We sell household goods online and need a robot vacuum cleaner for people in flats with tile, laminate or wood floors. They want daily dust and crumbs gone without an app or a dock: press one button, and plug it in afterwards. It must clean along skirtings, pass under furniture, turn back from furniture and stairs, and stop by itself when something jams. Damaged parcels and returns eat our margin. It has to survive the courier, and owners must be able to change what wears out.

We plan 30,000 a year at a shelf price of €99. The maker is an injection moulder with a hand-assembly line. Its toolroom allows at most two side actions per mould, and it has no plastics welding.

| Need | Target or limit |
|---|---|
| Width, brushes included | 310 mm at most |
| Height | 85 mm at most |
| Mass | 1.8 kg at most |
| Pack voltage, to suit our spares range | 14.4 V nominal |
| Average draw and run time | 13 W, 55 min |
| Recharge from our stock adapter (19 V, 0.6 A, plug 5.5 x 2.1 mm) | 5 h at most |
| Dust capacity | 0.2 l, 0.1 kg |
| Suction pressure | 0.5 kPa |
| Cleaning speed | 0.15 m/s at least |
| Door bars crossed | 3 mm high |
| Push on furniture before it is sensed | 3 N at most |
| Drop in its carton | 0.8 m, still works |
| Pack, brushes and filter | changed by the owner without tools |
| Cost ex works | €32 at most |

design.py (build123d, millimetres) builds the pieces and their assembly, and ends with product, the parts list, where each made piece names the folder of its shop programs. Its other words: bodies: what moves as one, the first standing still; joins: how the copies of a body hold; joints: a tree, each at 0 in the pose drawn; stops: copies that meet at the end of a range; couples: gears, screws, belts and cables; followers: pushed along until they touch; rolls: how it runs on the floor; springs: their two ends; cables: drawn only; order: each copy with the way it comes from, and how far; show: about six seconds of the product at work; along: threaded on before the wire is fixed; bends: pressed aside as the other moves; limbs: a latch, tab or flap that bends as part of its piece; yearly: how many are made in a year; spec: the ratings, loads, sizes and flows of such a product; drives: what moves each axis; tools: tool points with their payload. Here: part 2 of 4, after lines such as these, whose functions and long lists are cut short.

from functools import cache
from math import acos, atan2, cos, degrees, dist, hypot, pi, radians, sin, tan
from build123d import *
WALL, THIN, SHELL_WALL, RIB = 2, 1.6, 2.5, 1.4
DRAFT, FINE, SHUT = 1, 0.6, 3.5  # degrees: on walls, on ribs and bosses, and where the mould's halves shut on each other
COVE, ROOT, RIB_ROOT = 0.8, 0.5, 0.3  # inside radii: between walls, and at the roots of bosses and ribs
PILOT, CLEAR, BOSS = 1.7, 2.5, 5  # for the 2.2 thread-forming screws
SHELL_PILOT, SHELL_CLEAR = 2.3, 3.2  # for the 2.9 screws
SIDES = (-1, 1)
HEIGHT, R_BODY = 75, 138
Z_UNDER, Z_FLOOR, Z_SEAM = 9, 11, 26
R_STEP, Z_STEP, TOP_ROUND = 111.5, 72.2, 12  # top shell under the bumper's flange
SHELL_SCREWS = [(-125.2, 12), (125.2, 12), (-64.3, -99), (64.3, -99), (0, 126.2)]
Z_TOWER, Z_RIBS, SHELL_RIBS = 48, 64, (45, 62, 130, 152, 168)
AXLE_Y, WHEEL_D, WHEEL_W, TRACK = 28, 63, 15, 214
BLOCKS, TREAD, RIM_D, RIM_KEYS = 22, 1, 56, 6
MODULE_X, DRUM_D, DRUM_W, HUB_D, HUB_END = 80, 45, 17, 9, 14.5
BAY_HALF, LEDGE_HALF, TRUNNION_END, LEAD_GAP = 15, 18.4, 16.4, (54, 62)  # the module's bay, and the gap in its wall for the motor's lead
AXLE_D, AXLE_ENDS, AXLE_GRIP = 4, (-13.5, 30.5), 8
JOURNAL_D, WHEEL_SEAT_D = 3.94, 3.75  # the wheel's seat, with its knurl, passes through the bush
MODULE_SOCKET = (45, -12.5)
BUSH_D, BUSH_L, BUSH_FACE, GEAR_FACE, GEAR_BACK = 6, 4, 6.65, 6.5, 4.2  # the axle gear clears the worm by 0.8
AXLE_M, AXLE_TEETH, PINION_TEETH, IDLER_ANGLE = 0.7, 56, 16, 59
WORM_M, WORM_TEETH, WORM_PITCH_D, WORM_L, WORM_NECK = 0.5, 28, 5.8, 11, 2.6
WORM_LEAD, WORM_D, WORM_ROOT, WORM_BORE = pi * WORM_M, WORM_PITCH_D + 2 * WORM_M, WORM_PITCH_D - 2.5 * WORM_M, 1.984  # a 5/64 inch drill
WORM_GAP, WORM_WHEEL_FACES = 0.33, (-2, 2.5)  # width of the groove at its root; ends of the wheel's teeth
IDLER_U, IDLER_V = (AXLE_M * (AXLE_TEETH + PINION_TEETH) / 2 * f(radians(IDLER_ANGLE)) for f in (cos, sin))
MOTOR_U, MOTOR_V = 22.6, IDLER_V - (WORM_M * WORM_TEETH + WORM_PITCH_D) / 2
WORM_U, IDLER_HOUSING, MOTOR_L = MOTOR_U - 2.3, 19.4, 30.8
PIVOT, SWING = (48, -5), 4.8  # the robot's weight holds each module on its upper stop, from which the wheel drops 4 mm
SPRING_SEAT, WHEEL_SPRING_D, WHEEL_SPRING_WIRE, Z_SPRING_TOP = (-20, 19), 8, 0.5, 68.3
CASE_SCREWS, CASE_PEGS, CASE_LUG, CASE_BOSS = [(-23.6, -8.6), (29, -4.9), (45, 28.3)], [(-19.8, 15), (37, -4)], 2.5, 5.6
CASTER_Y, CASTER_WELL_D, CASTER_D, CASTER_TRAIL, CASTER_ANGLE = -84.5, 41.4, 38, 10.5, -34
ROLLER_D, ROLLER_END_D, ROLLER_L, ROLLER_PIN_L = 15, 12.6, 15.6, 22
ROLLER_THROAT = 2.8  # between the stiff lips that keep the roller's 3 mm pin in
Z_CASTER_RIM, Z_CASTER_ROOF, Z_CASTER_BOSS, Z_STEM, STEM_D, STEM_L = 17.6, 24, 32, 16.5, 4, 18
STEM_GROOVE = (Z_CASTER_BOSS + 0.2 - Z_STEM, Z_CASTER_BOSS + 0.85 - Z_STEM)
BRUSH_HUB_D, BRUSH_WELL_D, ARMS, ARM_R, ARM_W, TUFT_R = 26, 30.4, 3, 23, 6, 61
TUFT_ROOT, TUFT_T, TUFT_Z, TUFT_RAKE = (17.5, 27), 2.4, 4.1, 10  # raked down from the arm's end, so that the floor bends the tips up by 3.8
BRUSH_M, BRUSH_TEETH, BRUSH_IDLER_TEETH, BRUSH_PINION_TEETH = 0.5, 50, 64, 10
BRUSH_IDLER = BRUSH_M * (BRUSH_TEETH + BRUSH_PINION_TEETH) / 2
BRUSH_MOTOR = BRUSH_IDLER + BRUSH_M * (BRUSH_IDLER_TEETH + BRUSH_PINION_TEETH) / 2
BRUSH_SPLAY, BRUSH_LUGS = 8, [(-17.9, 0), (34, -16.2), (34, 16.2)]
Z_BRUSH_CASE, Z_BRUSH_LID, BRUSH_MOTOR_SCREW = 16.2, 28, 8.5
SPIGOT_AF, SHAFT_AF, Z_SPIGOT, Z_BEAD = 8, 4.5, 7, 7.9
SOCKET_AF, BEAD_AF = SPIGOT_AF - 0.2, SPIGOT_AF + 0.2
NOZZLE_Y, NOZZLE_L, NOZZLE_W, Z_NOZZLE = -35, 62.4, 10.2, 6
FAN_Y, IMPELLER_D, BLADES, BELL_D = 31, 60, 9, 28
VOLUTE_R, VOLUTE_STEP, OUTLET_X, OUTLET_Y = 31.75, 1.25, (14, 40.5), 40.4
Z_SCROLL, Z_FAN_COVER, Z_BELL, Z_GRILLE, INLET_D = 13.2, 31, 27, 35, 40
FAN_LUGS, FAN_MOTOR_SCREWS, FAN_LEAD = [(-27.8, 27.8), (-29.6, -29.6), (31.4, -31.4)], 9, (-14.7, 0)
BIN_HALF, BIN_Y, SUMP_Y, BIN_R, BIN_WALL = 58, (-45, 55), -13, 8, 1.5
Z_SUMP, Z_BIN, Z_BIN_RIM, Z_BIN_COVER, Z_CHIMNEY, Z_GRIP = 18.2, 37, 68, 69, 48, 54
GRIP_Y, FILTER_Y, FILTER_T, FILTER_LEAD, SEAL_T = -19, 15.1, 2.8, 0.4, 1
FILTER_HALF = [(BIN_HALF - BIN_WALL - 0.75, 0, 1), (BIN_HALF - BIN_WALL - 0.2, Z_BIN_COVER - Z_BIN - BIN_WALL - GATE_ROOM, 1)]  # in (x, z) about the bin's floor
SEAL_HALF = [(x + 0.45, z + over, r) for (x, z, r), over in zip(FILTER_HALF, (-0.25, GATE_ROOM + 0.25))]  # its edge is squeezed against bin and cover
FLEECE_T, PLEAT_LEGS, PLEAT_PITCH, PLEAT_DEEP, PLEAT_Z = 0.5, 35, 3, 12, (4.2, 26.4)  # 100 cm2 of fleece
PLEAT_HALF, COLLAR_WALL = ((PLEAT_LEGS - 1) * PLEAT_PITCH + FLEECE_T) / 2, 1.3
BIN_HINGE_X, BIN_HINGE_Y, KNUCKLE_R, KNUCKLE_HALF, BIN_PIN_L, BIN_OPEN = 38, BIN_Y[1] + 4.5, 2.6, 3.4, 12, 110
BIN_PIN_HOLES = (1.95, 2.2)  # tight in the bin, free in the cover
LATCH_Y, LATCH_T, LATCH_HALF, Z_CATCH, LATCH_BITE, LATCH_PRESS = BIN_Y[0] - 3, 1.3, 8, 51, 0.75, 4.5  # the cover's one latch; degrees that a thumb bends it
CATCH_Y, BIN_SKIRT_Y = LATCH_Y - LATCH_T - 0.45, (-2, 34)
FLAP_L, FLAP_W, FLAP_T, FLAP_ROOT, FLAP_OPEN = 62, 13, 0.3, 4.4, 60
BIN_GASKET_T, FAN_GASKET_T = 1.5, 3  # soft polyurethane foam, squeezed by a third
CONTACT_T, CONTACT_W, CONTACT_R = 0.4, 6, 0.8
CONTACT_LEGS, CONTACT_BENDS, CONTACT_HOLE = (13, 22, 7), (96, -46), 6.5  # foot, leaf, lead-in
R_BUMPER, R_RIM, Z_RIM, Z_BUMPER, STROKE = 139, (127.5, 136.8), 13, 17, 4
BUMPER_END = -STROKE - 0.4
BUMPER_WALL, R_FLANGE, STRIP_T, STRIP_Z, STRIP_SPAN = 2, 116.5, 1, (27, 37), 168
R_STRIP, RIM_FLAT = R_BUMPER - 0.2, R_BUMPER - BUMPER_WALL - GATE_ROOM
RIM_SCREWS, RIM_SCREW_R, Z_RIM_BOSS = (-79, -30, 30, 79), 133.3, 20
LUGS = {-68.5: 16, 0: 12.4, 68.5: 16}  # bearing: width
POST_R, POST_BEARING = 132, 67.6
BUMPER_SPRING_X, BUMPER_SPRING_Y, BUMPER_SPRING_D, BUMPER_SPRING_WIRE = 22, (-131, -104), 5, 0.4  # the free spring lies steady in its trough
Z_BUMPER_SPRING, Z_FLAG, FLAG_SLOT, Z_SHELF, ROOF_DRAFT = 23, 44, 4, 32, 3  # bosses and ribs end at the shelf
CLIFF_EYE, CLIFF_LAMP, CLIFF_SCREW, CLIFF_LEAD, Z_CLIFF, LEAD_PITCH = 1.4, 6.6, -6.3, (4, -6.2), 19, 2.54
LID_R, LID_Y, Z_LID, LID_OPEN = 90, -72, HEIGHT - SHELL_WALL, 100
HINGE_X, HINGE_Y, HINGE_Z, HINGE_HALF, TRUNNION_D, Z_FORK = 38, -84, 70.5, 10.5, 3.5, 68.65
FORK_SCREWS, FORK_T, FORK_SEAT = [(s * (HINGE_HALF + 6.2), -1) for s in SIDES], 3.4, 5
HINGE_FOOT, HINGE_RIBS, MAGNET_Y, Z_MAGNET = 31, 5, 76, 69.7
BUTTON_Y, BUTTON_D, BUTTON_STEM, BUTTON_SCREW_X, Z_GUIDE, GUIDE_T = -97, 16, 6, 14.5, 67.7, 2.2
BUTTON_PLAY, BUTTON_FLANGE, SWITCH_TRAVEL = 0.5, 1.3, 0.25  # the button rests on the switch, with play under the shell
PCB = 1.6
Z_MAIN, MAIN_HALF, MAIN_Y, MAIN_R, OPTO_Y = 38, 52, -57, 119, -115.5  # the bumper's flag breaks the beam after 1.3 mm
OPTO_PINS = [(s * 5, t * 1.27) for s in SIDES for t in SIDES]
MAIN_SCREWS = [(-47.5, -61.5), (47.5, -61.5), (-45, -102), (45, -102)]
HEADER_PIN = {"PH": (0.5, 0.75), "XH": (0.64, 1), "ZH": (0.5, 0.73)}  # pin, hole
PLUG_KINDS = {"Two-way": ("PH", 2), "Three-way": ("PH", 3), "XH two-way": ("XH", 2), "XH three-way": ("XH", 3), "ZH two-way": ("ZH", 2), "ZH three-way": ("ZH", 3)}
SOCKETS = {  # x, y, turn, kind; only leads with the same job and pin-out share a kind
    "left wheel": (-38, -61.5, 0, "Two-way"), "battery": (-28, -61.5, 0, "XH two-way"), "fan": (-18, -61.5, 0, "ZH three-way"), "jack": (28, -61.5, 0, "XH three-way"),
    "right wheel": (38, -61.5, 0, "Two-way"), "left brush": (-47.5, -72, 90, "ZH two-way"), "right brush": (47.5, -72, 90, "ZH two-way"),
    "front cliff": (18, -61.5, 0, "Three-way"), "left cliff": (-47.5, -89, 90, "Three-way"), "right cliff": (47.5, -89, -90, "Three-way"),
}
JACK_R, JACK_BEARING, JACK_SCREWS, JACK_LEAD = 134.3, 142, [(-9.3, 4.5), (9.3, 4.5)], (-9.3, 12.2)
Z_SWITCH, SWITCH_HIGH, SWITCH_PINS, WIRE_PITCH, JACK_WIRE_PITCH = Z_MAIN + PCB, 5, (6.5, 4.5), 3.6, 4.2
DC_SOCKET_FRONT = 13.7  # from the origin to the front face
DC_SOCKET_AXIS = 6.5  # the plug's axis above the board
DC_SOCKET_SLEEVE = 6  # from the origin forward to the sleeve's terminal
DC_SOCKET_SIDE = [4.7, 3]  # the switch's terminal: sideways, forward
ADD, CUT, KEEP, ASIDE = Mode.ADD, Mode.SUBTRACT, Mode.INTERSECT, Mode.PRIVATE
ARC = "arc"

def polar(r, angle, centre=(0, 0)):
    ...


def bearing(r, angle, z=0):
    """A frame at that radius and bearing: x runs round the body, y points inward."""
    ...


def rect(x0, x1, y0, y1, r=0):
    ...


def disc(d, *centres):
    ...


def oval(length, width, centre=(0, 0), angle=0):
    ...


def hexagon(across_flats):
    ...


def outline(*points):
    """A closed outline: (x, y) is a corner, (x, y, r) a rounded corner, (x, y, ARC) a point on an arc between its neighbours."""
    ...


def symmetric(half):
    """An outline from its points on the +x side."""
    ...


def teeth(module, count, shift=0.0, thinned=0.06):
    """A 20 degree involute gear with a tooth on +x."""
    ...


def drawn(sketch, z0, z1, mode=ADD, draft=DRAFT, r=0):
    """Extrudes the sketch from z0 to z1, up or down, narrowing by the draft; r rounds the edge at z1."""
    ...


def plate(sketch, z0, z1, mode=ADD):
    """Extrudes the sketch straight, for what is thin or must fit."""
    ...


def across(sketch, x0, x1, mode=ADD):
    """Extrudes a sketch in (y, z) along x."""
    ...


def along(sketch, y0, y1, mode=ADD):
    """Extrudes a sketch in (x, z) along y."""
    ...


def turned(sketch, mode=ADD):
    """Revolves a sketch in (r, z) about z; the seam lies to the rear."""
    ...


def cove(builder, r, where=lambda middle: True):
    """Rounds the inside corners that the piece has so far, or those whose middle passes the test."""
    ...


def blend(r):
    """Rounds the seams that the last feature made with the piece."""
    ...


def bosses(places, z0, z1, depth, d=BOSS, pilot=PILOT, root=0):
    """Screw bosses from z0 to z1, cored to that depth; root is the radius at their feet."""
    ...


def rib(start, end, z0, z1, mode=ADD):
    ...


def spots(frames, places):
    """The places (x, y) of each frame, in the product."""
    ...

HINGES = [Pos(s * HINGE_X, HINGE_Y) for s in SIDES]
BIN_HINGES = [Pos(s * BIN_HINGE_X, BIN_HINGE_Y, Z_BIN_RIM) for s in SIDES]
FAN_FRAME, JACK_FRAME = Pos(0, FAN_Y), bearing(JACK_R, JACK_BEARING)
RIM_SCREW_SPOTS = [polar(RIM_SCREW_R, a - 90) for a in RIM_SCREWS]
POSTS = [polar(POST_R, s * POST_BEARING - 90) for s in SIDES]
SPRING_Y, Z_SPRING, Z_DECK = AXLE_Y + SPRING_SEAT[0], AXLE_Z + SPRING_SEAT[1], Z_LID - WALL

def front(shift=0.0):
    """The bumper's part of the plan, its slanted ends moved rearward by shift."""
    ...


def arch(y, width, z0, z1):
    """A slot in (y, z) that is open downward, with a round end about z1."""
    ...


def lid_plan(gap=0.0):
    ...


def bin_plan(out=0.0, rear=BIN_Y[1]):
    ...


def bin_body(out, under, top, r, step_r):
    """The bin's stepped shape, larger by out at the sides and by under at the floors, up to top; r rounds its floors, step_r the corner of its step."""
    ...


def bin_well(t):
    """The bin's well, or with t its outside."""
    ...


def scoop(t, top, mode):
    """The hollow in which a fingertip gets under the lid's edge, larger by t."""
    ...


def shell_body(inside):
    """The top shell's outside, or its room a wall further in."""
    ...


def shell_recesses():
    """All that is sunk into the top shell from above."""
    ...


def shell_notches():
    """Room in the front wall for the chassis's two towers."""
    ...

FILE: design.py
def jack_hole(deep=7):
    """The opening for the adapter's plug, 5.5 x 2.1 x 9.5 to IEC 60130-10; it starts 2 inside the wall."""
    return JACK_FRAME * Pos(0, 1, Z_SEAM + PCB + DC_SOCKET_AXIS) * Solid.make_cone(5.4, 5.4 + 0.04 * deep, deep, Plane.XZ)


def make_top_shell():
    slot = HINGE_HALF + 3.6
    with BuildPart() as shell:
        plate(disc(2 * R_BODY + 20), Z_SEAM, HEIGHT + 2)
        add(shell_body(True), mode=CUT)
        for angle in (s * a - 90 for a in SHELL_RIBS for s in SIDES):
            rib(polar(LID_R + 1, angle), polar(R_BODY, angle), HEIGHT - 1, Z_RIBS)
            blend(ROOT)
            if sin(radians(angle)) > 0:
                drawn(oval(9, 1.9, polar(R_BODY - 2, angle), angle), Z_RIBS + 3, Z_SEAM + 4, draft=FINE)
        bosses(SHELL_SCREWS[:2] + SHELL_SCREWS[4:], HEIGHT - 1.8, Z_TOWER, 22, d=6, pilot=SHELL_PILOT, root=COVE)
        add(shell_body(False), mode=KEEP)
        plate(lid_plan(0.4) + disc(2 * LID_R + 4.4) - rect(-100, 100, LID_Y - 3, -100), Z_DECK, Z_LID)
        scoop(WALL, Z_LID, ADD)
        add(bin_well(THIN))
        cove(shell, COVE, lambda p: hypot(p.X, p.Y) < LID_R - 5 and p.Y > LID_Y)
        drawn(disc(13.6, (0, MAGNET_Y)), Z_LID, Z_MAGNET - 1.8)
        drawn(disc(9, (0, MAGNET_Y)), Z_MAGNET - 1, Z_MAGNET - 4.6)
        add(shell_notches(), mode=CUT)
        bosses(SHELL_SCREWS[2:4], Z_STEP - 1, Z_TOWER, 20, d=6, pilot=SHELL_PILOT)
        bosses([(s * BUTTON_SCREW_X, BUTTON_Y) for s in SIDES], Z_LID + 0.5, Z_GUIDE, 5.6)
        bosses(spots(HINGES, FORK_SCREWS), Z_LID + 0.5, Z_FORK, 5.3)
        plate(disc(BUTTON_D + 3.2, (0, BUTTON_Y)), HINGE_Z, Z_LID)
        with Locations(*HINGES):
            for s in SIDES:
                drawn(rect(s * (HINGE_HALF + 0.3), s * (HINGE_HALF + 4.8), -4, 1.5), Z_LID + 0.5, Z_FORK)
            across(arch(0, TRUNNION_D + 0.2, Z_FORK - 3, HINGE_Z) + rect(0, 4, Z_FORK - 3, HINGE_Z + TRUNNION_D / 2 + 0.1), -slot, slot, CUT)
            across(outline((2.2, Z_LID), (11.2, Z_LID), (11.2, HINGE_Z + 3.6)), -HINGE_HALF - 0.2, HINGE_HALF + 0.2, CUT)  # the open lid's arm lies on this slope
            plate(rect(-slot, slot, LID_Y - HINGE_Y - 1.1, 32), Z_DECK - 0.5, Z_LID, CUT)
            plate(rect(-slot, slot, 8, 12), Z_DECK, Z_LID, CUT)
        add(shell_recesses(), mode=CUT)
        plate(disc(6.1, (0, MAGNET_Y)), Z_MAGNET - 3.2, Z_MAGNET, CUT)
        plate(disc(BUTTON_D + 0.4, (0, BUTTON_Y)), HINGE_Z, Z_LID, CUT)
        plate(disc(BUTTON_D + 0.8, (0, BUTTON_Y)), Z_LID, HEIGHT, CUT)
        plate(oval(NOZZLE_L + 1.2, NOZZLE_W + 1.2, (0, NOZZLE_Y)), Z_SUMP - 2, Z_SUMP, CUT)
        add(jack_hole(), mode=CUT)
    return shell.part


def gooseneck():
    """The lid's hinge arm in (y, z), about its pivot; its foot spreads the load into the lid."""
    reach = LID_Y - HINGE_Y
    return outline((reach, 3.5), (HINGE_FOOT, 3.5), (HINGE_FOOT, 2.2), polar(reach + 4.5, -28), (*polar(reach + 4.5, -60), ARC), (-2.4, -reach - 4.3), (-2.6, 0), (-0.6, 1.75, ARC), (1.45, 0),
                   (1.6, -reach - 0.3), (*polar(reach + 0.4, -48), ARC), (reach - 0.1, -3.6))


def hinge_flanks():
    """The arm's two sides, which lean with the mould's blade; it has its full width at the pivot."""
    half = HINGE_HALF + (Z_LID + 1.2 - HINGE_Z) * tan(radians(SHUT))
    return drawn(rect(-half, half, -10, HINGE_FOOT + 2), Z_LID + 1.2, 50, ASIDE, SHUT)[0]


@cache
def hinge_arm():
    with BuildPart() as arm:
        with Locations((0, 0, HINGE_Z)):
            across(gooseneck(), -HINGE_HALF - 1, HINGE_HALF + 1)
        add(hinge_flanks(), mode=KEEP)
        pitch = (2 * HINGE_HALF - RIB - 0.6) / (HINGE_RIBS - 1)
        with GridLocations(pitch, 0, HINGE_RIBS - 1, 1):  # the foot is cored out to ribs
            drawn(rect((RIB - pitch) / 2 - 0.15, (pitch - RIB) / 2 + 0.15, LID_Y - HINGE_Y + 1.4, HINGE_FOOT + 2), Z_LID - 14, Z_LID, CUT, FINE)
        for s in SIDES:
            across(disc(TRUNNION_D, (0, HINGE_Z)), s * (HINGE_HALF - 0.3), s * (HINGE_HALF + 3))
    return arm.part


def make_lid():
    with BuildPart() as lid:
        plate(lid_plan(), Z_LID, HEIGHT)
        with Locations(*HINGES):
            add(hinge_arm())
        drawn(disc(9, (0, MAGNET_Y)), Z_LID, Z_MAGNET)
        plate(disc(6.1, (0, MAGNET_Y)), Z_MAGNET, Z_MAGNET + 3, CUT)
        for y in (BIN_Y[0] + 15, FAN_Y):  # these hold the bin down on its gasket
            plate(rect(-40, 40, y - 0.6, y + 0.6), Z_BIN_COVER + THIN, Z_LID)
    return lid.part


def make_hinge_fork():
    with BuildPart() as fork:
        plate(rect(-HINGE_HALF - 9.4, HINGE_HALF + 9.4, -9, 3.5, 1.5) - rect(-HINGE_HALF - 0.4, HINGE_HALF + 0.4, -4, 8, 1), Z_FORK - FORK_T, Z_FORK)
        drawn(disc(5.6, *FORK_SCREWS), Z_FORK - FORK_T, Z_FORK - FORK_SEAT)
        for s in SIDES:
            drawn(rect(s * (HINGE_HALF + 0.5), s * (HINGE_HALF + 3.6), 1.9, 3.4), Z_FORK, HINGE_Z + 1.5)
        plate(disc(CLEAR, *FORK_SCREWS), Z_FORK - FORK_SEAT, Z_FORK, CUT)
    return fork.part


def make_button():
    """Its cross-shaped stem reaches down to the switch on the main board."""
    r, flange, half = BUTTON_D / 2, HINGE_Z - BUTTON_PLAY, BUTTON_STEM / 2
    with BuildPart() as button:
        turned(outline((0, HEIGHT - WALL), (r - 1.5, HEIGHT - WALL), (r - 1.4, flange - BUTTON_FLANGE), (r + 1.5, flange - BUTTON_FLANGE),
                       (r + 1.5, flange), (r, flange), (r - 0.08, HEIGHT, 0.8), (0, HEIGHT)))
        drawn(rect(-half, half, -0.75, 0.75) + rect(-0.75, 0.75, -half, half), HEIGHT - WALL, Z_SWITCH + SWITCH_HIGH, draft=0.5)
    return button.part


def make_button_guide():
    with BuildPart() as guide:
        plate(oval(2 * BUTTON_SCREW_X + 6, 6) + disc(BUTTON_STEM + 3.6), Z_GUIDE - GUIDE_T, Z_GUIDE)
        drawn(disc(BUTTON_STEM + 3.6), Z_GUIDE - GUIDE_T, Z_GUIDE - 10)
        drawn(disc(BUTTON_STEM + 0.6), Z_GUIDE, Z_GUIDE - 10, CUT, FINE)
        plate(disc(CLEAR, *[(s * BUTTON_SCREW_X, 0) for s in SIDES]), Z_GUIDE - GUIDE_T, Z_GUIDE, CUT)
    return guide.part


# ---------------------------------------------------------------- bumper

def bumper_room():
    """The section of the bumper's inside. Its roof rises toward the flange's edge, as draft for the mould's slide."""
    foot, corner, rise, eaves = R_BUMPER - BUMPER_WALL, R_BUMPER - BUMPER_WALL - 0.95, tan(radians(ROOF_DRAFT)), R_BUMPER - 1 - TOP_ROUND
    roof = lambda r: HEIGHT - 0.4 - BUMPER_WALL + (eaves - r) * rise
    return outline((0, Z_BUMPER), (foot, Z_BUMPER), (corner, roof(corner), TOP_ROUND - BUMPER_WALL), (R_FLANGE, roof(R_FLANGE)), (0, roof(R_FLANGE)))


def make_bumper():
    guide, seat = Z_SEAM + 0.2, BUMPER_SPRING_Y[0]
    with BuildPart() as bumper:
        turned(outline((0, Z_BUMPER), (R_BUMPER, Z_BUMPER), (R_BUMPER - 1, HEIGHT - 0.4, TOP_ROUND), (0, HEIGHT - 0.4)))
        drawn(front(BUMPER_END), Z_BUMPER, HEIGHT, KEEP, FINE)
        turned(bumper_room(), CUT)
        plate(disc(2 * R_FLANGE), Z_STEP - 1, HEIGHT, CUT)
        bosses(RIM_SCREW_SPOTS, Z_SHELF, Z_RIM_BOSS, 10.4, d=4.4)  # each on a thin web
        with Locations(*[bearing(R_BUMPER, a) for a in RIM_SCREWS]):
            drawn(rect(-0.65, 0.65, 1, R_BUMPER - RIM_SCREW_R - 1.5), Z_SHELF, Z_RIM_BOSS + 0.3, draft=FINE)
        with Locations(*[bearing(R_BUMPER, a) for a in (-POST_BEARING, 0, POST_BEARING)]):
            drawn(rect(-0.65, 0.65, 1, 10.6), Z_SHELF, guide, draft=FINE)  # these ride on the lugs
        with Locations(*[(s * BUMPER_SPRING_X, seat) for s in SIDES]):  # flared seats, which gather and load the springs as the bumper slides on
            drawn(symmetric([(4, -1.3), (4.9, 3.5), (3.6, 3.5), (2.7, 0.05)]), Z_SHELF, Z_BUMPER_SPRING - 3.2, draft=FINE)
            drawn(rect(-0.65, 0.65, -5, -0.6), Z_SHELF, Z_BUMPER_SPRING - 3, draft=FINE)
            drawn(rect(-0.65, 0.65, -0.6, 3.5), Z_SHELF, guide, draft=FINE)
        root, tip = Plane.XZ.offset(R_BUMPER - 1.5) * rect(-0.7, 0.7, Z_FLAG - 0.4, Z_FLAG + 14), Plane.XZ.offset(R_FLANGE) * rect(-0.5, 0.5, Z_FLAG, Z_FLAG + 7)
        loft([root, tip], ruled=True)  # flag for the optocoupler
    return bumper.part


def rim_face(r):
    """Height of the rim's sloping underside."""
    return Z_RIM + max(r - 129, 0) * 0.44


@cache
def rim_band(low, high):
    with BuildPart() as band:
        radii = (R_RIM[0], 129, R_RIM[1])
        turned(outline(*[(r, rim_face(r) + low) for r in radii], *[(r, rim_face(r) + high) for r in reversed(radii)]))
    return band.part


def make_bumper_rim():
    with BuildPart() as rim:
        add(rim_band(0, 2.2))
        drawn(disc(6.7, *RIM_SCREW_SPOTS), Z_RIM + 2, Z_RIM_BOSS)
        drawn(disc(3.2, *POSTS), Z_RIM + 2, Z_SEAM + 0.2, draft=FINE)  # these run in the lugs' slots
        for angle in LUGS:
            with Locations(bearing(POST_R + 0.2, angle)):
                drawn(rect(-6, 6, -0.8, 0.8), Z_RIM + 2, Z_SEAM - WALL - 0.2, draft=FINE)
        with Locations(*[(s * BUMPER_SPRING_X, BUMPER_SPRING_Y[0]) for s in SIDES]):  # these close the springs' seats from below
            drawn(rect(-0.7, 0.7, 0.4, 4.2), Z_RIM + 1, Z_BUMPER_SPRING - 2.7, draft=FINE)
        add(rim_band(-8, 0), mode=CUT)
        for angle, width in LUGS.items():  # flat pads on the slope
            with Locations(bearing(130.4, angle)):
                plate(rect(-width / 2 + 0.5, width / 2 - 0.5, 0, -4.4), rim_face(130.4) - 0.1, rim_face(130.4) + 2.2)
        drawn(disc(4.7, *RIM_SCREW_SPOTS), Z_RIM, Z_RIM_BOSS - 1.7, CUT)
        plate(disc(2.3, *RIM_SCREW_SPOTS), Z_RIM, Z_RIM_BOSS, CUT)
        plate(symmetric([(100, -40), (126, -16.6), (127.5, -13.8), (140, -8.3), (155, -RIM_FLAT)]), 0, Z_SEAM + 1, KEEP)  # with a flat in front for the gate
    return rim.part


def make_bumper_strip():
    """A rubber band round the bumper's face"""
    with BuildPart() as strip:
        revolve(Plane.XZ.rotated((0, 0, -90 - STRIP_SPAN / 2)) * rect(R_STRIP, R_STRIP + STRIP_T, *STRIP_Z), Axis.Z, STRIP_SPAN)
    return strip.part


def coil(outer, wire, length):
    with BuildPart() as spring:
        plate(disc(outer) - disc(outer - 2 * wire), 0, length)
    return spring.part


def make_bumper_spring():
    return coil(BUMPER_SPRING_D, BUMPER_SPRING_WIRE, BUMPER_SPRING_Y[1] - BUMPER_SPRING_Y[0])


def make_wheel_spring():
    return coil(WHEEL_SPRING_D, WHEEL_SPRING_WIRE, Z_SPRING_TOP - Z_SPRING)


# ---------------------------------------------------------------- wheel module, in (u, v) with z along the axle

def terminal_notch(side):
    return drawn(rect(MOTOR_U + MOTOR_L - 1, MOTOR_U + MOTOR_L + 4, MOTOR_V - 9.6, MOTOR_V + 9.6), 0, side * 4.3, ASIDE, 3)[0]


def socket_seat(side):
    """The pocket of the motor's socket, and the slot for its pins."""
    u, v = MODULE_SOCKET
    return drawn(rect(u - 7, u + 0.1, v - 3, v + 1.9), 0, side * 3.05, ASIDE, 3)[0] + drawn(rect(u - 1, u + 3, v - 0.8, v + 0.8), 0, side * 1.9, ASIDE, 3)[0]


def gear_case(side):
    """The half of the gear case on that side of the seam. Only the drum and its hubs show."""
    idler, wall, half = (IDLER_U, IDLER_V), 1.5, DRUM_W / 2
    low, high, room = MOTOR_V - 12.2, MOTOR_V + 12.2, DRUM_D / 2 - wall
    (u, v), (socket_u, socket_v) = SPRING_SEAT, MODULE_SOCKET
    with BuildPart() as case:
        turned(outline((0, 0), (DRUM_D / 2, 0), (DRUM_D / 2 - 0.15, side * half, 0.8), (0, side * half)))
        drawn(disc(IDLER_HOUSING, idler) + rect(8, MOTOR_U + 2, 5, high - 0.2), 0, side * half)
        drawn(rect(MOTOR_U - THIN, MOTOR_U + MOTOR_L + 1.7, low - THIN, high + THIN, 2.6), 0, side * 10.8, r=1.2)
        drawn(disc(HUB_D), side * half, side * HUB_END, draft=FINE)
        cove(case, ROOT, lambda p: p.X < 8)
        plate(disc(5, idler), side * half, side * 9.6)
        drawn(disc(7, PIVOT), 0, side * (BAY_HALF - 0.3), draft=FINE)
        drawn(rect(PIVOT[0] - 2.2, PIVOT[0] + 2.2, PIVOT[1], low - 1), 0, side * 9, draft=FINE)  # ties the pivot to the motor's wall
        plate(disc(4, PIVOT), side * (BAY_HALF - 0.3), side * TRUNNION_END)  # trunnion
        drawn(outline((u - 4.4, v), (u + 8, v), (u + 8, v - 1.8), (u - 2.8, v - 1.8), (u - 2.8, 9), (u - 0.3, 5.5), (u - 1.5, 0), (u - 4.4, 8)), 0, side * 6, draft=FINE)  # spring seat and upper stop
        plate(outline((u - 4, v - 1), (u + 7, v - 1), (u - 1, 6), (u - 4, 8.5)), 0, side * CASE_LUG)
        with Locations(Location((u, v - 0.5, 0), (-90, 0, 0))):
            Cone(3.3, 1.5, 5.5, 180, rotation=(0, 0, 90 + 90 * side), align=(Align.NONE, Align.NONE, Align.MIN))
        drawn(disc(4.6, CASE_PEGS[1]), 0, side * CASE_LUG)
        drawn(rect(socket_u - 5, socket_u + 1.5, socket_v - 4.3, socket_v + 3.2), 0, side * 4.5)
        drawn(rect(socket_u - 4.6, socket_u - 1, socket_v + 3, low - 1), 0, side * CASE_LUG)
        drawn(disc(CASE_BOSS, *CASE_SCREWS) + rect(-23.4, -19, -10.2, -6) + rect(27.5, 30.5, -4, -1.6) + rect(43.5, 46.5, 25, 27.5), 0, CASE_LUG if side > 0 else -8.2)
        drawn(disc(2 * room) + disc(2 * (room - IDLER_U), idler) + rect(IDLER_U, room, 0, IDLER_V), 0, side * (half - wall), CUT, r=COVE)
        drawn(rect(MOTOR_U, MOTOR_U + MOTOR_L + 0.2, low, high, 0.9), 0, side * 9.2, CUT, FINE, 0.7)
        across(disc(8.1, (MOTOR_V, 0)), MOTOR_U - 2, MOTOR_U + 1, CUT)
        add([terminal_notch(side), socket_seat(side)], mode=CUT)
        drawn(disc(3.8, PIVOT), 0, side * 13, CUT, FINE)
        drawn(disc(AXLE_D + 0.7), side * (half - wall), side * HUB_END, CUT, FINE)
        plate(disc(BUSH_D - 0.07), 0, side * (BUSH_FACE + BUSH_L), CUT)
        if side > 0:
            plate(disc(4.2, idler), GEAR_FACE + 0.2, half - wall)
            plate(disc(2.1, idler), 0, 8.1, CUT)
            plate(disc(CLEAR, *CASE_SCREWS), 0, CASE_LUG, CUT)
            plate(disc(1.9, *CASE_PEGS), 0, CASE_LUG, CUT)
        else:
            drawn(disc(5, idler), -half + 1, -2.7)
            cove(case, COVE, lambda p: dist((p.X, p.Y), idler) < 3 and p.Z > -half + 1)
            plate(disc(1.97, idler), 0, -8, CUT)
            drawn(disc(PILOT + 0.05, *CASE_SCREWS), 0, -8.2, CUT, FINE)
            drawn(disc(1.8, *CASE_PEGS), 0, 2, draft=2)
    return case.part


def make_gear_case():
    return gear_case(-1)


def make_gear_cap():
    return gear_case(1)


def make_axle_gear():
    with BuildPart() as gear:
        plate(teeth(AXLE_M, AXLE_TEETH, thinned=0.1), GEAR_BACK, GEAR_FACE)
        plate(disc(33) - disc(9.2), GEAR_BACK + THIN, GEAR_FACE, CUT)
        drawn(disc(8), GEAR_BACK, -GEAR_FACE, draft=FINE)
        plate(disc(JOURNAL_D - 0.05), -GEAR_FACE, GEAR_FACE, CUT)
        drawn(disc(AXLE_D + 0.8), -GEAR_FACE, GEAR_FACE - AXLE_GRIP, CUT)  # lead-in
    return gear.part


def make_worm_wheel():
    """Helical, right-handed at the worm's lead angle, with the pinion that drives the axle gear"""
    (low, high), twist = WORM_WHEEL_FACES, degrees(WORM_M / WORM_PITCH_D / (WORM_M * WORM_TEETH / 2))
    section = Pos(0, 0, low) * Rot(0, 0, twist * low) * teeth(WORM_M, WORM_TEETH, thinned=0.1).face()
    with BuildPart() as gear:
        add(Solid.extrude_linear_with_rotation(section, (0, 0, low), (0, 0, high - low), twist * (high - low)))
        plate(teeth(AXLE_M, PINION_TEETH), high, GEAR_FACE)
        drawn(disc(10.2), low, 0.8, CUT)
        drawn(disc(5), 0.8, -2.5)
        plate(disc(2.15), -2.5, GEAR_FACE, CUT)
    return gear.part


def make_worm():
    """Single start, right-handed"""
    root, out = WORM_ROOT / 2, WORM_D / 2 + 0.05
    mouth = WORM_GAP / 2 + (out - root) * tan(radians(20))
    turn = sweep(Plane.XZ * outline((root, -WORM_GAP / 2), (out, -mouth), (out, mouth), (root, WORM_GAP / 2)), Edge.make_helix(WORM_LEAD, WORM_LEAD, root), is_frenet=True)
    with BuildPart() as worm:
        plate(disc(WORM_D), WORM_NECK, WORM_L)
        plate(disc(WORM_ROOT - 0.15), 0, WORM_NECK)
        for k in range(1, 8):
            add(turn.translate((0, 0, k * WORM_LEAD)), mode=CUT)
        plate(disc(WORM_BORE), 0, WORM_L, CUT)
    return worm.part


def axle_profile():
    (start, end), journal, seat = AXLE_ENDS, JOURNAL_D / 2, WHEEL_SEAT_D / 2
    step = end - AXLE_GRIP - 1
    return [(0, start), (journal - 0.4, start), (journal, start + 0.4), (journal, step), (seat, step + 0.3), (seat, end - 0.4), (seat - 0.4, end), (0, end)]


def make_axle():
    """Knurled under the gear and the wheel"""
    with BuildPart() as axle:
        turned(outline(*axle_profile()))
    return axle.part


def rim_plan(d):
    with BuildSketch() as plan:
        Circle(d / 2)
        with PolarLocations(d / 2, RIM_KEYS):
            Rectangle(2, 3)
    return plan.sketch


def make_wheel_hub():
    """z points outboard from the wheel's middle"""
    half, end = WHEEL_W / 2 - 0.5, AXLE_ENDS[1] + MODULE_X - TRACK / 2
    with BuildSketch() as pockets:  # between the spokes
        add(disc(RIM_D - 3.6) - disc(8.5))
        with PolarLocations(0, RIM_KEYS // 2, 30):
            Rectangle(RIM_D, 0.95, mode=CUT)
        fillet(pockets.vertices().filter_by(lambda corner: abs(corner.Y) > 0.01), 1.2)
    with BuildPart() as hub:
        drawn(rim_plan(RIM_D + 0.15), half, -half, draft=FINE)
        drawn(pockets.sketch, -half, half - THIN, CUT, FINE, COVE)
        drawn(disc(8), -half, -half - 2.4)
        plate(disc(WHEEL_SEAT_D - 0.05), -half - 2.4, end, CUT)
        drawn(disc(AXLE_D + 0.8), -half - 2.4, end - AXLE_GRIP, CUT)  # lead-in
        drawn(disc(2.4), end, half - THIN, CUT)
    return hub.part


def make_tyre():
    pitch, r = 360 / BLOCKS, WHEEL_D / 2
    row = outline(*[(*polar(radius, pitch * (k + f)), *kind) for k in range(BLOCKS)
                    for radius, f, *kind in ((r, -0.25), (r, 0, ARC), (r, 0.25), (r - TREAD, 0.27), (r - TREAD, 0.5, ARC), (r - TREAD, 0.73))])
    with BuildPart() as tyre:
        plate(row, 0, WHEEL_W / 2)
        plate(Rot(0, 0, pitch / 2) * row, -WHEEL_W / 2, 0)
        plate(rim_plan(RIM_D - 1), -WHEEL_W / 2, WHEEL_W / 2, CUT)  # stretched by 2 % over the keyed rim
    return tyre.part


# ---------------------------------------------------------------- caster, about its swivel with the roller toward +x

@cache
def caster_room():
    r = CASTER_D / 2
    with BuildPart() as room:
        turned(outline((0, 7.6), (10.4, 9.1, ARC), (r - 1.7, 13.2, 3), (r - 1.6, Z_CASTER_RIM), (0, Z_CASTER_RIM)))
        drawn(rect(0.8, 25, -ROLLER_L / 2 - 2, ROLLER_L / 2 + 2, 2), 5, Z_CASTER_RIM, CUT)
        fillet([edge for edge in room.edges(Select.NEW) if edge.center().Z < Z_CASTER_RIM - 0.1], 0.7)
    return room.part


def make_caster_fork():
    r, cheek, lip = CASTER_D / 2, ROLLER_L / 2 + 0.4, ROLLER_THROAT / 2
    with BuildPart() as fork:
        turned(outline((0, 6), (11, 7.6, ARC), (r - 0.2, 12.5), (r, Z_CASTER_RIM), (0, Z_CASTER_RIM)))
        drawn(disc(9.4, *[(CASTER_TRAIL, s * cheek) for s in SIDES]), 13, 5.4, draft=2)
        add(caster_room(), mode=CUT)
        drawn(disc(8), 7.4, Z_CASTER_ROOF, draft=FINE)
        cove(fork, 0.6, lambda p: hypot(p.X, p.Y) < 5)
        drawn(outline((3.2, -cheek - 0.1, 1), (24, -cheek - 0.1), (24, cheek + 0.1), (3.2, cheek + 0.1, 1), (2.2, 0, ARC)), 4, 16, CUT, FINE, COVE)
        seat = disc(3.02, (CASTER_TRAIL, ROLLER_D / 2)) + outline(*[(CASTER_TRAIL + x, z) for x, z in ((-1.6, 5.3), (1.6, 5.3), (lip, 6.3), (lip, 7.5), (-lip, 7.5), (-lip, 6.3))])
        along(seat, -ROLLER_PIN_L / 2 - 0.15, ROLLER_PIN_L / 2 + 0.15, CUT)  # the pin snaps in from below
        plate(disc(STEM_D - 0.05), Z_STEM, Z_CASTER_ROOF, CUT)
        drawn(disc(2.6), Z_STEM, 8, CUT, FINE)
    return fork.part


def make_caster_roller():
    half, r = ROLLER_L / 2, ROLLER_D / 2
    with BuildPart() as roller:
        turned(outline((1.6, -half), (ROLLER_END_D / 2, -half), (r - 0.35, -half / 2, ARC), (r, -0.3), (r - 0.15, 0), (r, 0.3), (r - 0.35, half / 2, ARC),
                       (ROLLER_END_D / 2, half), (1.6, half)))  # with a seam round its crown
        for s in SIDES:  # cored from both ends
            turned(outline((3, s * half), (5, s * half), (4.8, s * 1.8), (3.2, s * 1.8)), CUT)
    return roller.part


def make_caster_stem():
    """Knurled where it is pressed into the fork; the groove takes a DIN 6799 clip"""
    with BuildPart() as stem:
        plate(disc(STEM_D), 0, STEM_L)
        chamfer(stem.edges().filter_by(GeomType.CIRCLE), 0.4)
        plate(disc(STEM_D + 1) - disc(3.2), *STEM_GROOVE, CUT)
    return stem.part


# ---------------------------------------------------------------- side brush and its drive, about the brush's axis with the motor toward +x

def brush_plan(out=0.0):
    """The room round the three gears, larger by out."""
    return disc(27 + 2 * out) + disc(34.2 + 2 * out, (BRUSH_IDLER, 0)) + disc(23.6 + 2 * out, (BRUSH_MOTOR, 0))


def brush_flange():
    return brush_plan(1.4) + disc(6, *BRUSH_LUGS) + rect(BRUSH_LUGS[0][0], -10, -2.5, 2.5) + rect(BRUSH_LUGS[1][0] - 2.5, BRUSH_LUGS[1][0] + 2.5, BRUSH_LUGS[1][1], BRUSH_LUGS[2][1])

def make_brush_case():
    floor = Z_BRUSH_CASE + 1.5
    with BuildPart() as case:
        drawn(brush_plan(1.4), Z_BRUSH_LID - THIN, Z_BRUSH_CASE)
        plate(brush_flange(), Z_BRUSH_LID - THIN, Z_BRUSH_LID)
        drawn(brush_plan(), Z_BRUSH_LID, floor, CUT)
        plate(disc(12), 13.4, Z_BRUSH_CASE)  # pilot in the chassis
        drawn(disc(10.4), floor, 22.3)
        plate(disc(5, (BRUSH_IDLER, 0)), floor, 19.8)
        drawn(disc(7.3), 22.4, 13, CUT, 0.5)
        plate(disc(1.97, (BRUSH_IDLER, 0)), 17, 20, CUT)
        plate(disc(CLEAR, *BRUSH_LUGS), Z_BRUSH_LID - THIN, Z_BRUSH_LID, CUT)
    return case.part


def make_brush_lid():
    top = Z_BRUSH_LID + THIN
    with BuildPart() as lid:
        plate(brush_flange(), Z_BRUSH_LID, top)
        plate((disc(26.7) - disc(24.4)) & rect(-15, -5, -9, 9), Z_BRUSH_LID - 1.2, Z_BRUSH_LID)  # registers in the case
        plate((disc(23.3, (BRUSH_MOTOR, 0)) - disc(21, (BRUSH_MOTOR, 0))) & rect(BRUSH_MOTOR + 4, 50, -9, 9), Z_BRUSH_LID - 1.2, Z_BRUSH_LID)
        plate(disc(5, (BRUSH_IDLER, 0)), top, top + 0.8)
        plate(disc(4.2, (BRUSH_IDLER, 0)), Z_BRUSH_LID - 0.8, Z_BRUSH_LID)
        plate(disc(2.1, (BRUSH_IDLER, 0)), Z_BRUSH_LID - 0.8, Z_BRUSH_LID + 1.2, CUT)
        plate(disc(6.1, (BRUSH_MOTOR, 0)), Z_BRUSH_LID, top, CUT)
        plate(disc(2.3, *[(BRUSH_MOTOR, s * BRUSH_MOTOR_SCREW) for s in SIDES]), Z_BRUSH_LID, top, CUT)
        plate(disc(CLEAR, *BRUSH_LUGS), Z_BRUSH_LID, top, CUT)
    return lid.part


def make_brush_gear():
    """With the brush's shaft"""
    with BuildPart() as gear:
        plate(teeth(BRUSH_M, BRUSH_TEETH, -0.2, 0.08), 20.5, 24)
        plate(disc(20.6), 20.5, 22.4, CUT)
        drawn(disc(7.05), 22.4, 13.2, draft=0.5)
        drawn(hexagon(SHAFT_AF), 13.2, 8.5, draft=FINE)
        drawn(disc(3.8), 24, 15, CUT)
        plate(disc(PILOT), 8.5, 15, CUT)
    return gear.part


def make_brush_idler():
    with BuildPart() as gear:
        plate(teeth(BRUSH_M, BRUSH_PINION_TEETH, 0.2, 0.03), 19.9, 24.5)
        plate(teeth(BRUSH_M, BRUSH_IDLER_TEETH, -0.2, 0.08), 24.5, 27)
        plate(disc(27) - disc(7.4), 26, 27, CUT)
        plate(disc(2.15), 19.9, 27, CUT)
    return gear.part


def make_brush_pinion():
    with BuildPart() as gear:
        plate(teeth(BRUSH_M, BRUSH_PINION_TEETH, 0.2, 0.03), 23, 27.6)
        plate(disc(1.95), 23, 27.6, CUT)  # bites on the knurl of the motor's shaft
    return gear.part


def make_brush_spigot():
    with BuildPart() as spigot:
        plate(disc(11.5), 12, 13.2)
        sections = ((BEAD_AF, 12), (SPIGOT_AF, 11.4), (SPIGOT_AF - 0.1, Z_BEAD), (BEAD_AF, Z_BEAD - 0.3), (SOCKET_AF - 0.3, Z_SPIGOT))
        loft([Plane.XY.offset(z) * hexagon(flats) for flats, z in sections], ruled=True)  # the hub clicks over the bead at its end
        drawn(hexagon(SHAFT_AF + 0.12), 13.2, 8.5, CUT, FINE)
        plate(disc(2.3), Z_SPIGOT, 8.5, CUT)
    return spigot.part


def rake(r, above=0.0):
    """A point in (r, z), that far above the middle line of a tuft as it is moulded in."""
    return r, TUFT_Z - (r - ARM_R) * tan(radians(TUFT_RAKE)) + above


def tuft_root(mode):
    along(outline(*[rake(r, s * TUFT_T / 2) for s in SIDES for r in TUFT_ROOT[::s]]), -2.2, 2.2, mode)


def make_brush_hub():
    r = BRUSH_HUB_D / 2
    with BuildPart() as hub:
        turned(outline((0, 4.5), (6, 4.5), (10.2, 6.9, ARC), (r, 11.5), (r, 12), (0, 12)))
        with PolarLocations(0, ARMS):
            along(outline((8, 5.6), rake(14, -2.1), rake(ARM_R, -2.1), rake(ARM_R, 2.1), rake(17, 2.1), (r - 0.4, 12), (8, 12)), -ARM_W / 2, ARM_W / 2)
            tuft_root(CUT)
        turned(outline((6.4, 12), (6.5, 7.2), (7.6, 7.2), (10, 9.1, ARC), (r - 1.6, 12)), CUT)
        plate(disc(9.6), 4.5, Z_BEAD, CUT)
        plate(hexagon(SOCKET_AF), Z_BEAD, 12, CUT)
        drawn(hexagon(SOCKET_AF + 0.9), 12, 11, CUT, 30)  # lead-in
    return hub.part


def make_tuft():
    """A straight bundle of nylon bristles, as the floor bends it; it spreads and frays toward its tip."""
    start = TUFT_ROOT[1]
    lift = 0.05 - rake(TUFT_R, -TUFT_T / 2)[1]

    def section(f):
        r, under = rake(start + f * (TUFT_R - start), lift * f * f * (3 - f) / 2 - TUFT_T / 2)
        return Plane.YZ.offset(r) * rect(-2.2 - 2 * f, 2.2 + 2 * f, under, under + TUFT_T - 0.6 * f)

    with BuildPart() as tuft:
        tuft_root(ADD)
        loft([section(k / 4) for k in range(5)], ruled=True)
        for k in range(-2, 3):
            plate(rect(TUFT_R - 4 - 2 * (k % 2), TUFT_R, 1.35 * k - 0.12, 1.35 * k + 0.12), 0, TUFT_Z, CUT)
    return tuft.part


# ---------------------------------------------------------------- fan, about its axis

def volute(out, end):
    """Four tangent arcs that widen anticlockwise from the tongue to the outlet."""
    e, r, x = VOLUTE_STEP, VOLUTE_R + out, OUTLET_X[0] - out
    tongue = degrees(acos((x + e) / r))
    points = [(x, end), (*polar(r, tongue, (-e, e)), 0.6 if out else COVE)]
    for k, (centre, start, stop) in enumerate([((-e, e), tongue, 90), ((-e, -e), 90, 180), ((e, -e), 180, 270), ((e, e), 270, 360)]):
        points += [(*polar(r + 2 * e * k, (start + stop) / 2, centre), ARC), polar(r + 2 * e * k, stop, centre)]
    return outline(*points, (points[-1][0], end))


def fan_flange():
    with BuildSketch() as flange:
        add(volute(THIN, OUTLET_Y))
        for x, y in FAN_LUGS:
            add(oval(12, 6.4, (0.93 * x, 0.93 * y), degrees(atan2(y, x))))
    return flange.sketch


def fan_motor_screws():
    return [polar(FAN_MOTOR_SCREWS, 30 + 120 * k) for k in range(3)]


def beyond_outlet(mode):
    """What lies behind the scroll's mouth, which leans with the wall of the battery's bay."""
    return across(outline((OUTLET_Y, Z_FAN_COVER), (OUTLET_Y - Z_FAN_COVER * tan(radians(SHUT)), 0), (60, 0), (60, Z_FAN_COVER)), 0, 60, mode)


def make_fan_scroll():
    with BuildPart() as scroll:
        drawn(volute(THIN, OUTLET_Y + 6), Z_FAN_COVER - THIN, Z_SCROLL, r=COVE + THIN)
        plate(fan_flange(), Z_FAN_COVER - THIN, Z_FAN_COVER)
        drawn(volute(0, OUTLET_Y + 3), Z_FAN_COVER, Z_SCROLL + THIN, CUT, r=COVE)
        beyond_outlet(CUT)
        plate(disc(6.15) + disc(2.3, *fan_motor_screws()) + oval(5.6, 4, FAN_LEAD), Z_SCROLL, Z_SCROLL + THIN, CUT)
        plate(disc(CLEAR, *FAN_LUGS), Z_FAN_COVER - THIN, Z_FAN_COVER, CUT)
    return scroll.part


def make_fan_cover():
    with BuildPart() as cover:
        plate(fan_flange(), Z_FAN_COVER, Z_FAN_COVER + THIN)
        plate(disc(INLET_D + 6), Z_FAN_COVER + THIN, Z_GRILLE)
        drawn(disc(INLET_D + 1), Z_FAN_COVER, Z_GRILLE - THIN, CUT, 10)
        with BuildSketch(Plane.XY.offset(Z_GRILLE - THIN)):  # grille
            Circle(INLET_D / 2)
            Circle(5, mode=CUT)
            add(disc(28) - disc(25.2), mode=CUT)
            with PolarLocations(12, 10):
                Rectangle(22, 1.4, mode=CUT)
        extrude(amount=THIN, mode=CUT)
        plate(disc(CLEAR, *FAN_LUGS), Z_FAN_COVER, Z_FAN_COVER + THIN, CUT)
    return cover.part


def make_impeller():
    r, back = IMPELLER_D / 2, Z_SCROLL + 3.2
    blade = outline(polar(19, 0), (*polar(24, -19), ARC), polar(r - 0.3, -33), polar(r - 0.3, -29.2), (*polar(24, -14.2), ARC), polar(19.6, 3.8))
    with BuildPart() as impeller:
        plate(disc(IMPELLER_D + 4), back, back + 1.3)
        turned(outline((0, back + 1), (BELL_D / 2 + 1.8, back + 1), (BELL_D / 2 + 1.4, Z_BELL + 1.4, 2), (0, Z_BELL + 1.4)))
        drawn(disc(2.8), Z_BELL + 1.4, Z_FAN_COVER - 0.8, draft=3)  # foot of the sprue
        with PolarLocations(0, BLADES):
            drawn(blade, back + 1.3, Z_FAN_COVER - 0.8, draft=FINE)
        cove(impeller, 0.7)
        drawn(disc(IMPELLER_D), back, Z_FAN_COVER, KEEP, FINE)
        drawn(disc(BELL_D + 0.8), back, Z_BELL - 6, CUT)
        drawn(disc(BELL_D + 0.2), Z_BELL - 6, Z_BELL, CUT, FINE, ROOT)  # glued over the motor's bell
    return impeller.part


def make_fan_gasket():
    with BuildPart() as gasket:
        plate(disc(INLET_D + 6) - disc(INLET_D), 0, FAN_GASKET_T)
    return gasket.part


# ---------------------------------------------------------------- bin

@cache
def nozzle_bore():
    with BuildPart() as bore:
        drawn(oval(NOZZLE_L - 2.4, NOZZLE_W - 2.4, (0, NOZZLE_Y)), Z_NOZZLE, Z_CHIMNEY, draft=FINE)
    return bore.part


@cache
def bin_cheeks():
    """The bin's part of a hinge, about the pin; the open cover's edge lands on the two horns."""
    edge = (BIN_Y[1] + THIN - BIN_HINGE_Y, KNUCKLE_R)
    horn = dist(edge, (0, 0)) * sin(atan2(edge[1], edge[0]) - radians(BIN_OPEN))
    with BuildPart() as cheeks:
        across(disc(2 * KNUCKLE_R) + outline((-5.2, 0), (0, 0), (0, horn), (4.4, horn), (4.4, -1.6), (-5.2, -8)), -BIN_PIN_L, BIN_PIN_L)
        plans = Sketch() + [rect(s * (KNUCKLE_HALF + 0.2), s * BIN_PIN_L / 2, -6, 6) for s in SIDES]
        add([low + high for low, high in zip(drawn(plans, 0, -9, ASIDE, FINE), plate(plans, 0, 3, ASIDE))], mode=KEEP)
        across(disc(BIN_PIN_HOLES[0]), -BIN_PIN_L, BIN_PIN_L, CUT)
    return cheeks.part


def catch_parting(z):
    """The y of the front of the catch's ribs, which lean out from the bin's flange."""
    return BIN_Y[0] - THIN - (Z_BIN_RIM - THIN - z) * tan(radians(SHUT))


def make_bin():
    floor, flange, rim = Z_BIN + BIN_WALL, BIN_Y[0] - THIN, Z_BIN_RIM - THIN
    with BuildPart() as tub:
        add(bin_body(0, 0, Z_BIN_RIM, COVE + BIN_WALL, COVE))
        plate(bin_plan(THIN), rim, Z_BIN_RIM)
        drawn(rect(-0.75, 0.75, flange, BIN_Y[0] + 1), rim, Z_CATCH - 3, draft=FINE)  # stops the pressed latch
        for x in (s * (LATCH_HALF + 1.2) for s in SIDES):  # these carry the catch
            side = across(outline((flange, rim), (catch_parting(Z_CATCH), Z_CATCH), (BIN_Y[0] + 1, Z_CATCH), (BIN_Y[0] + 1, rim)), x - 1, x + 1, ASIDE)[0]
            add(side & drawn(rect(x - 0.95, x + 0.95, CATCH_Y, 0), rim, Z_CATCH, ASIDE, FINE)[0])
        drawn(oval(NOZZLE_L + 0.25, NOZZLE_W + 0.25, (0, NOZZLE_Y)), Z_SUMP, Z_NOZZLE, draft=FINE)
        cove(tub, ROOT)
        with Locations(*BIN_HINGES):
            add(bin_cheeks())
        drawn(symmetric([(LATCH_HALF + 1.95, CATCH_Y - 1.8), (LATCH_HALF + 1.95, flange), (LATCH_HALF + 0.45, flange), (LATCH_HALF + 0.45, CATCH_Y)]), Z_CATCH, Z_CATCH + 4, draft=FINE)  # catch
        across(outline((CATCH_Y, Z_CATCH), (CATCH_Y, Z_CATCH + 4), (CATCH_Y - 0.75, Z_CATCH + 4)), -LATCH_HALF - 0.45, LATCH_HALF + 0.45, CUT)  # its face leans with the latch's swing
        add(bin_body(-BIN_WALL, -BIN_WALL, Z_BIN_RIM, COVE, COVE + BIN_WALL), mode=CUT)
        drawn(oval(NOZZLE_L + 0.25, NOZZLE_W + 0.25, (0, NOZZLE_Y)), Z_SUMP + 1, Z_CHIMNEY, draft=FINE)
        for x in (-22, 0, 22):  # these tie the chimney to the wall and carry the flap
            drawn(rect(x - 0.9, x + 0.9, BIN_Y[0] + 1.3, NOZZLE_Y - 4), Z_SUMP + 1.4, Z_CHIMNEY, draft=FINE)
        cove(tub, ROOT, lambda p: abs(p.X) < NOZZLE_L and BIN_Y[0] + 1 < p.Y < SUMP_Y and p.Z < Z_CHIMNEY)
        for y in (FILTER_Y - SEAL_T - 0.9, FILTER_Y + FILTER_T + 0.9):  # the filter's groove
            drawn(rect(-BIN_HALF + 1, BIN_HALF - 1, y - 0.8, y + 0.8), floor - 0.1, Z_BIN_RIM - 2, draft=FINE)
            along(symmetric([(BIN_HALF - 5, floor + 2.5, 1), (BIN_HALF - 4.7, Z_BIN_RIM)]), y - 1, y + 1, CUT)
        cove(tub, 0.4, lambda p: abs(p.Y - FILTER_Y) < 6 and abs(p.X) < BIN_HALF - 1 and p.Z < rim - 1)
        add(nozzle_bore(), mode=CUT)
        plate(disc(INLET_D - 2, (0, FAN_Y)) & rect(-30, 30, FILTER_Y + FILTER_T + 2.4, 60), Z_BIN, floor, CUT)
    return tub.part


def barb_blade():
    """The wedge of the mould that passes through the bin cover's lip and forms the barb."""
    return drawn(rect(-4.4, 4.4, LATCH_Y - 7, LATCH_Y), Z_BIN_COVER + THIN, Z_CATCH - 3, ASIDE, SHUT)[0]


def make_bin_cover():
    """A thumb presses the latch in and lifts the cover by the lip above it."""
    top, face, r = Z_BIN_COVER + THIN, LATCH_Y - LATCH_T, KNUCKLE_R
    tip, under = CATCH_Y - LATCH_BITE, Z_CATCH - 0.05
    skirts = Sketch() + [rect(s * (BIN_HALF + THIN + 0.3), s * (BIN_HALF + THIN + 1.6), *BIN_SKIRT_Y) for s in SIDES]
    lip = bin_plan(-BIN_WALL - 0.3) - bin_plan(-BIN_WALL - 1.6) - rect(-70, 70, FILTER_Y - 5, FILTER_Y + 7)
    with BuildPart() as cover:
        plate(bin_plan(8), Z_BIN_COVER, top)
        drawn(lip, Z_BIN_COVER, Z_BIN_COVER - 6, draft=FINE)  # stiffens the edge over the gasket
        drawn(skirts, Z_BIN_COVER, Z_BIN_COVER - 5.5, draft=FINE)  # these do so past the filter
        drawn(rect(-LATCH_HALF, LATCH_HALF, face - 0.1, LATCH_Y + 0.1), Z_BIN_COVER, Z_CATCH - 3, draft=0.5)  # latch
        cove(cover, ROOT)
        plate(bin_plan(THIN) + rect(-BIN_HALF - THIN - 1.6, BIN_HALF + THIN + 1.6, BIN_SKIRT_Y[0] - 1, BIN_SKIRT_Y[1] + 1) + rect(-LATCH_HALF - 4, LATCH_HALF + 4, face - 3, 0, 2), 0, top, KEEP)
        add(barb_blade() & plate(rect(-9, 9, face - 0.1, face - 9), Z_BIN_COVER - 1, top, ASIDE)[0], mode=CUT)
        barb = outline((face + 0.4, Z_BIN_COVER), (face - 0.1, Z_BIN_COVER), (face - 0.28, under), (tip, under), (tip, under - 0.5), (face + 0.4, Z_CATCH - 3))
        add(across(barb, -5, 5, ASIDE)[0] & drawn(rect(-4.4, 4.4, LATCH_Y - 7, 0), top, Z_CATCH - 3, ASIDE, SHUT)[0])
        with Locations(*BIN_HINGES):
            across(outline((-4, r), (r, r, 1.5), (r, 0), (0, -r, ARC), (-r, 0), (-r, Z_BIN_COVER - Z_BIN_RIM), (-4, Z_BIN_COVER - Z_BIN_RIM)), -KNUCKLE_HALF, KNUCKLE_HALF)
            across(disc(BIN_PIN_HOLES[1]), -KNUCKLE_HALF, KNUCKLE_HALF, CUT)
    return cover.part


def make_bin_gasket():
    with BuildPart() as gasket:
        plate(bin_plan(THIN) - bin_plan(-BIN_WALL), 0, BIN_GASKET_T)
    return gasket.part


def pleat_plan(out=0.0):
    return rect(-PLEAT_HALF - out, PLEAT_HALF + out, PLEAT_Z[0] - out, PLEAT_Z[1] + out)


def make_filter_frame():
    """The pleats are glued into its collar and lean on the bars between its windows."""
    mouth = RIB + PLEAT_DEEP
    with BuildPart() as frame:
        plate(symmetric(FILTER_HALF), 0, FILTER_T)
        chamfer(frame.edges().group_by(Axis.Z)[0], FILTER_LEAD)  # leads it into its groove
        drawn(pleat_plan(COLLAR_WALL), FILTER_T, mouth, draft=0.5)
        drawn(pleat_plan(0.12), mouth, RIB, CUT, 0.5)
        with GridLocations(25.8, 0, 4, 1):
            plate(rect(-12, 12, PLEAT_Z[0] + 0.5, PLEAT_Z[1] - 0.5, 1.5), 0, RIB, CUT)
        drawn(rect(-15, 15, 27, 28.6, 0.5), 0, -9)  # handle
    return frame.part


def pleat_face(way):
    """One face of the pleated fleece in (x, z): way is -1 for the one that starts outside, 1 for the other."""
    first, bend = FLEECE_T / 2 - PLEAT_HALF, (PLEAT_PITCH + FLEECE_T) / 2
    points = [(first + way * FLEECE_T / 2, 0)]
    for k in range(PLEAT_LEGS - 1):
        up = -1 if k % 2 else 1
        centre, r = (first + (k + 0.5) * PLEAT_PITCH, PLEAT_DEEP / 2 + up * (PLEAT_DEEP / 2 - bend)), (PLEAT_PITCH - up * way * FLEECE_T) / 2
        points += [polar(r, 180, centre), (*polar(r, 90 * up, centre), ARC), polar(r, 0, centre)]
    return points + [(points[-1][0], PLEAT_DEEP)]


def make_filter_fleece():
    with BuildPart() as fleece:
        along(outline(*pleat_face(-1), *pleat_face(1)[::-1]), *PLEAT_Z)
    return fleece.part


def make_filter_seal():
    with BuildPart() as seal:
        plate(symmetric(SEAL_HALF) - pleat_plan(COLLAR_WALL), 0, SEAL_T)
    return seal.part


def make_inlet_flap():
    """A rubber leaf that the air lifts; it keeps the dust in when the fan stops."""
    with BuildPart() as flap:
        plate(rect(-FLAP_L / 2, FLAP_L / 2, 0, FLAP_W, 2), 0, FLAP_T)
    return flap.part


# ---------------------------------------------------------------- sensors, contacts and boards

def make_cliff_shutter():
    """It shields the phototransistor from the lamp."""
    with BuildPart() as shutter:
        drawn(rect(CLIFF_LAMP - 3.05, CLIFF_LAMP + 3.05, -3.25, 3.25, 1), Z_CLIFF - THIN, Z_UNDER + 1, draft=FINE)
        plate(rect(CLIFF_LAMP - 3.05, CLIFF_LAMP + 3.05, -3.25, 3.25, 1) + rect(CLIFF_LAMP - 2, CLIFF_LAMP + 2, -4.7, 4.7), Z_CLIFF - THIN, Z_CLIFF)
        drawn(disc(3.5, (CLIFF_LAMP, 0)), Z_CLIFF, Z_UNDER + 1, CUT, FINE)
        plate(disc(4, (CLIFF_LAMP, 0)), Z_CLIFF - 1.2, Z_CLIFF, CUT)
    return shutter.part


def contact_line():
    """Corners of the middle line in (x, z), from the foot's end about its screw."""
    points, heading = [(CONTACT_HOLE, CONTACT_T / 2)], 180
    for length, bend in zip(CONTACT_LEGS, (*CONTACT_BENDS, 0)):
        points.append(polar(length, heading, points[-1]))
        heading += bend
    return points


def make_battery_contact():
    with BuildPart() as contact:
        with BuildSketch(Plane.XZ):
            with BuildLine():
                FilletPolyline(*contact_line(), radius=CONTACT_R + CONTACT_T / 2)
            trace(line_width=CONTACT_T)
        extrude(amount=CONTACT_W / 2, both=True)
        plate(disc(2.4) + disc(1.2, (CONTACT_HOLE - 2, 0)), 0, CONTACT_T, CUT)
    return contact.part


def board(plan, *holes):
    with BuildPart() as pcb:
        plate(plan, 0, PCB)
        for sketch in holes:
            plate(sketch, 0, PCB, CUT)
    return pcb.part


def socket_frames(kind):
    return [Location((x, y, Z_MAIN + PCB), (0, 0, turn)) for x, y, turn, fitted in SOCKETS.values() if fitted == kind]


def make_main_board():
    y = -((MAIN_R**2 - MAIN_HALF**2) ** 0.5)
    pins = [disc(HEADER_PIN[series][1], *spots(socket_frames(kind), socket_pins(kind))) for kind, (series, _) in PLUG_KINDS.items()]
    return board(outline((-MAIN_HALF, MAIN_Y, 2), (MAIN_HALF, MAIN_Y, 2), (MAIN_HALF, y), (0, -MAIN_R, ARC), (-MAIN_HALF, y)), disc(CLEAR, *MAIN_SCREWS), *pins,
                 disc(0.8, *spots([Pos(0, OPTO_Y)], OPTO_PINS)), disc(1.1, *[(s * SWITCH_PINS[0] / 2, BUTTON_Y + t * SWITCH_PINS[1] / 2) for s in SIDES for t in SIDES]))


def make_cliff_board():
    return board(rect(-10, 11, -8, 3.7, 1), disc(CLEAR, (CLIFF_SCREW, 0)), disc(0.9, *[(x + s * LEAD_PITCH / 2, 0) for x in (CLIFF_EYE, CLIFF_LAMP) for s in SIDES]))


def make_jack_board():
    y, (side, ahead) = DC_SOCKET_FRONT, DC_SOCKET_SIDE
    return board(rect(-13.5, 13, 0.8, 16.2, 1), disc(CLEAR, *JACK_SCREWS), oval(3, 1, (0, y)), oval(3, 1, (0, y - DC_SOCKET_SLEEVE)), oval(3, 1, (side, y - ahead), 90))


# ---------------------------------------------------------------- bought parts

def pan_screw(d, length, head, high, point):
    with BuildPart() as screw:
        turned(outline((0, -length), (0.1 * d if point > 1 else 0.38 * d, -length), (d / 2, point - length), (d / 2, 0), (head / 2, 0), (head / 2, 0.5 * high), (head / 3, high), (0, high)))
        drawn(rect(-0.27 * head, 0.27 * head, -0.3, 0.3) + rect(-0.3, 0.3, -0.27 * head, 0.27 * head), high, 0.45 * high, CUT, 0)
    return screw.part


def make_screw():
    return pan_screw(2.2, 6.5, 4.2, 1.8, 1.76)


def make_long_screw():
    return pan_screw(2.2, 9.5, 4.2, 1.8, 1.76)


def make_shell_screw():
    return pan_screw(2.9, 9.5, 5.5, 2.4, 2.32)


def make_motor_screw():
    return pan_screw(2, 4, 4, 1.6, 0.24)


def rod(d, length, edge):
    with BuildPart() as part:
        plate(disc(d), 0, length)
        chamfer(part.edges().filter_by(GeomType.CIRCLE), edge)
    return part.part


def make_wheel_gear_pin():
    return rod(2, 16, 0.2)


def make_brush_gear_pin():
    return rod(2, 12, 0.2)


def make_bin_hinge_pin():
    return rod(2, BIN_PIN_L, 0.2)


def make_roller_pin():
    return rod(3, ROLLER_PIN_L, 0.3)
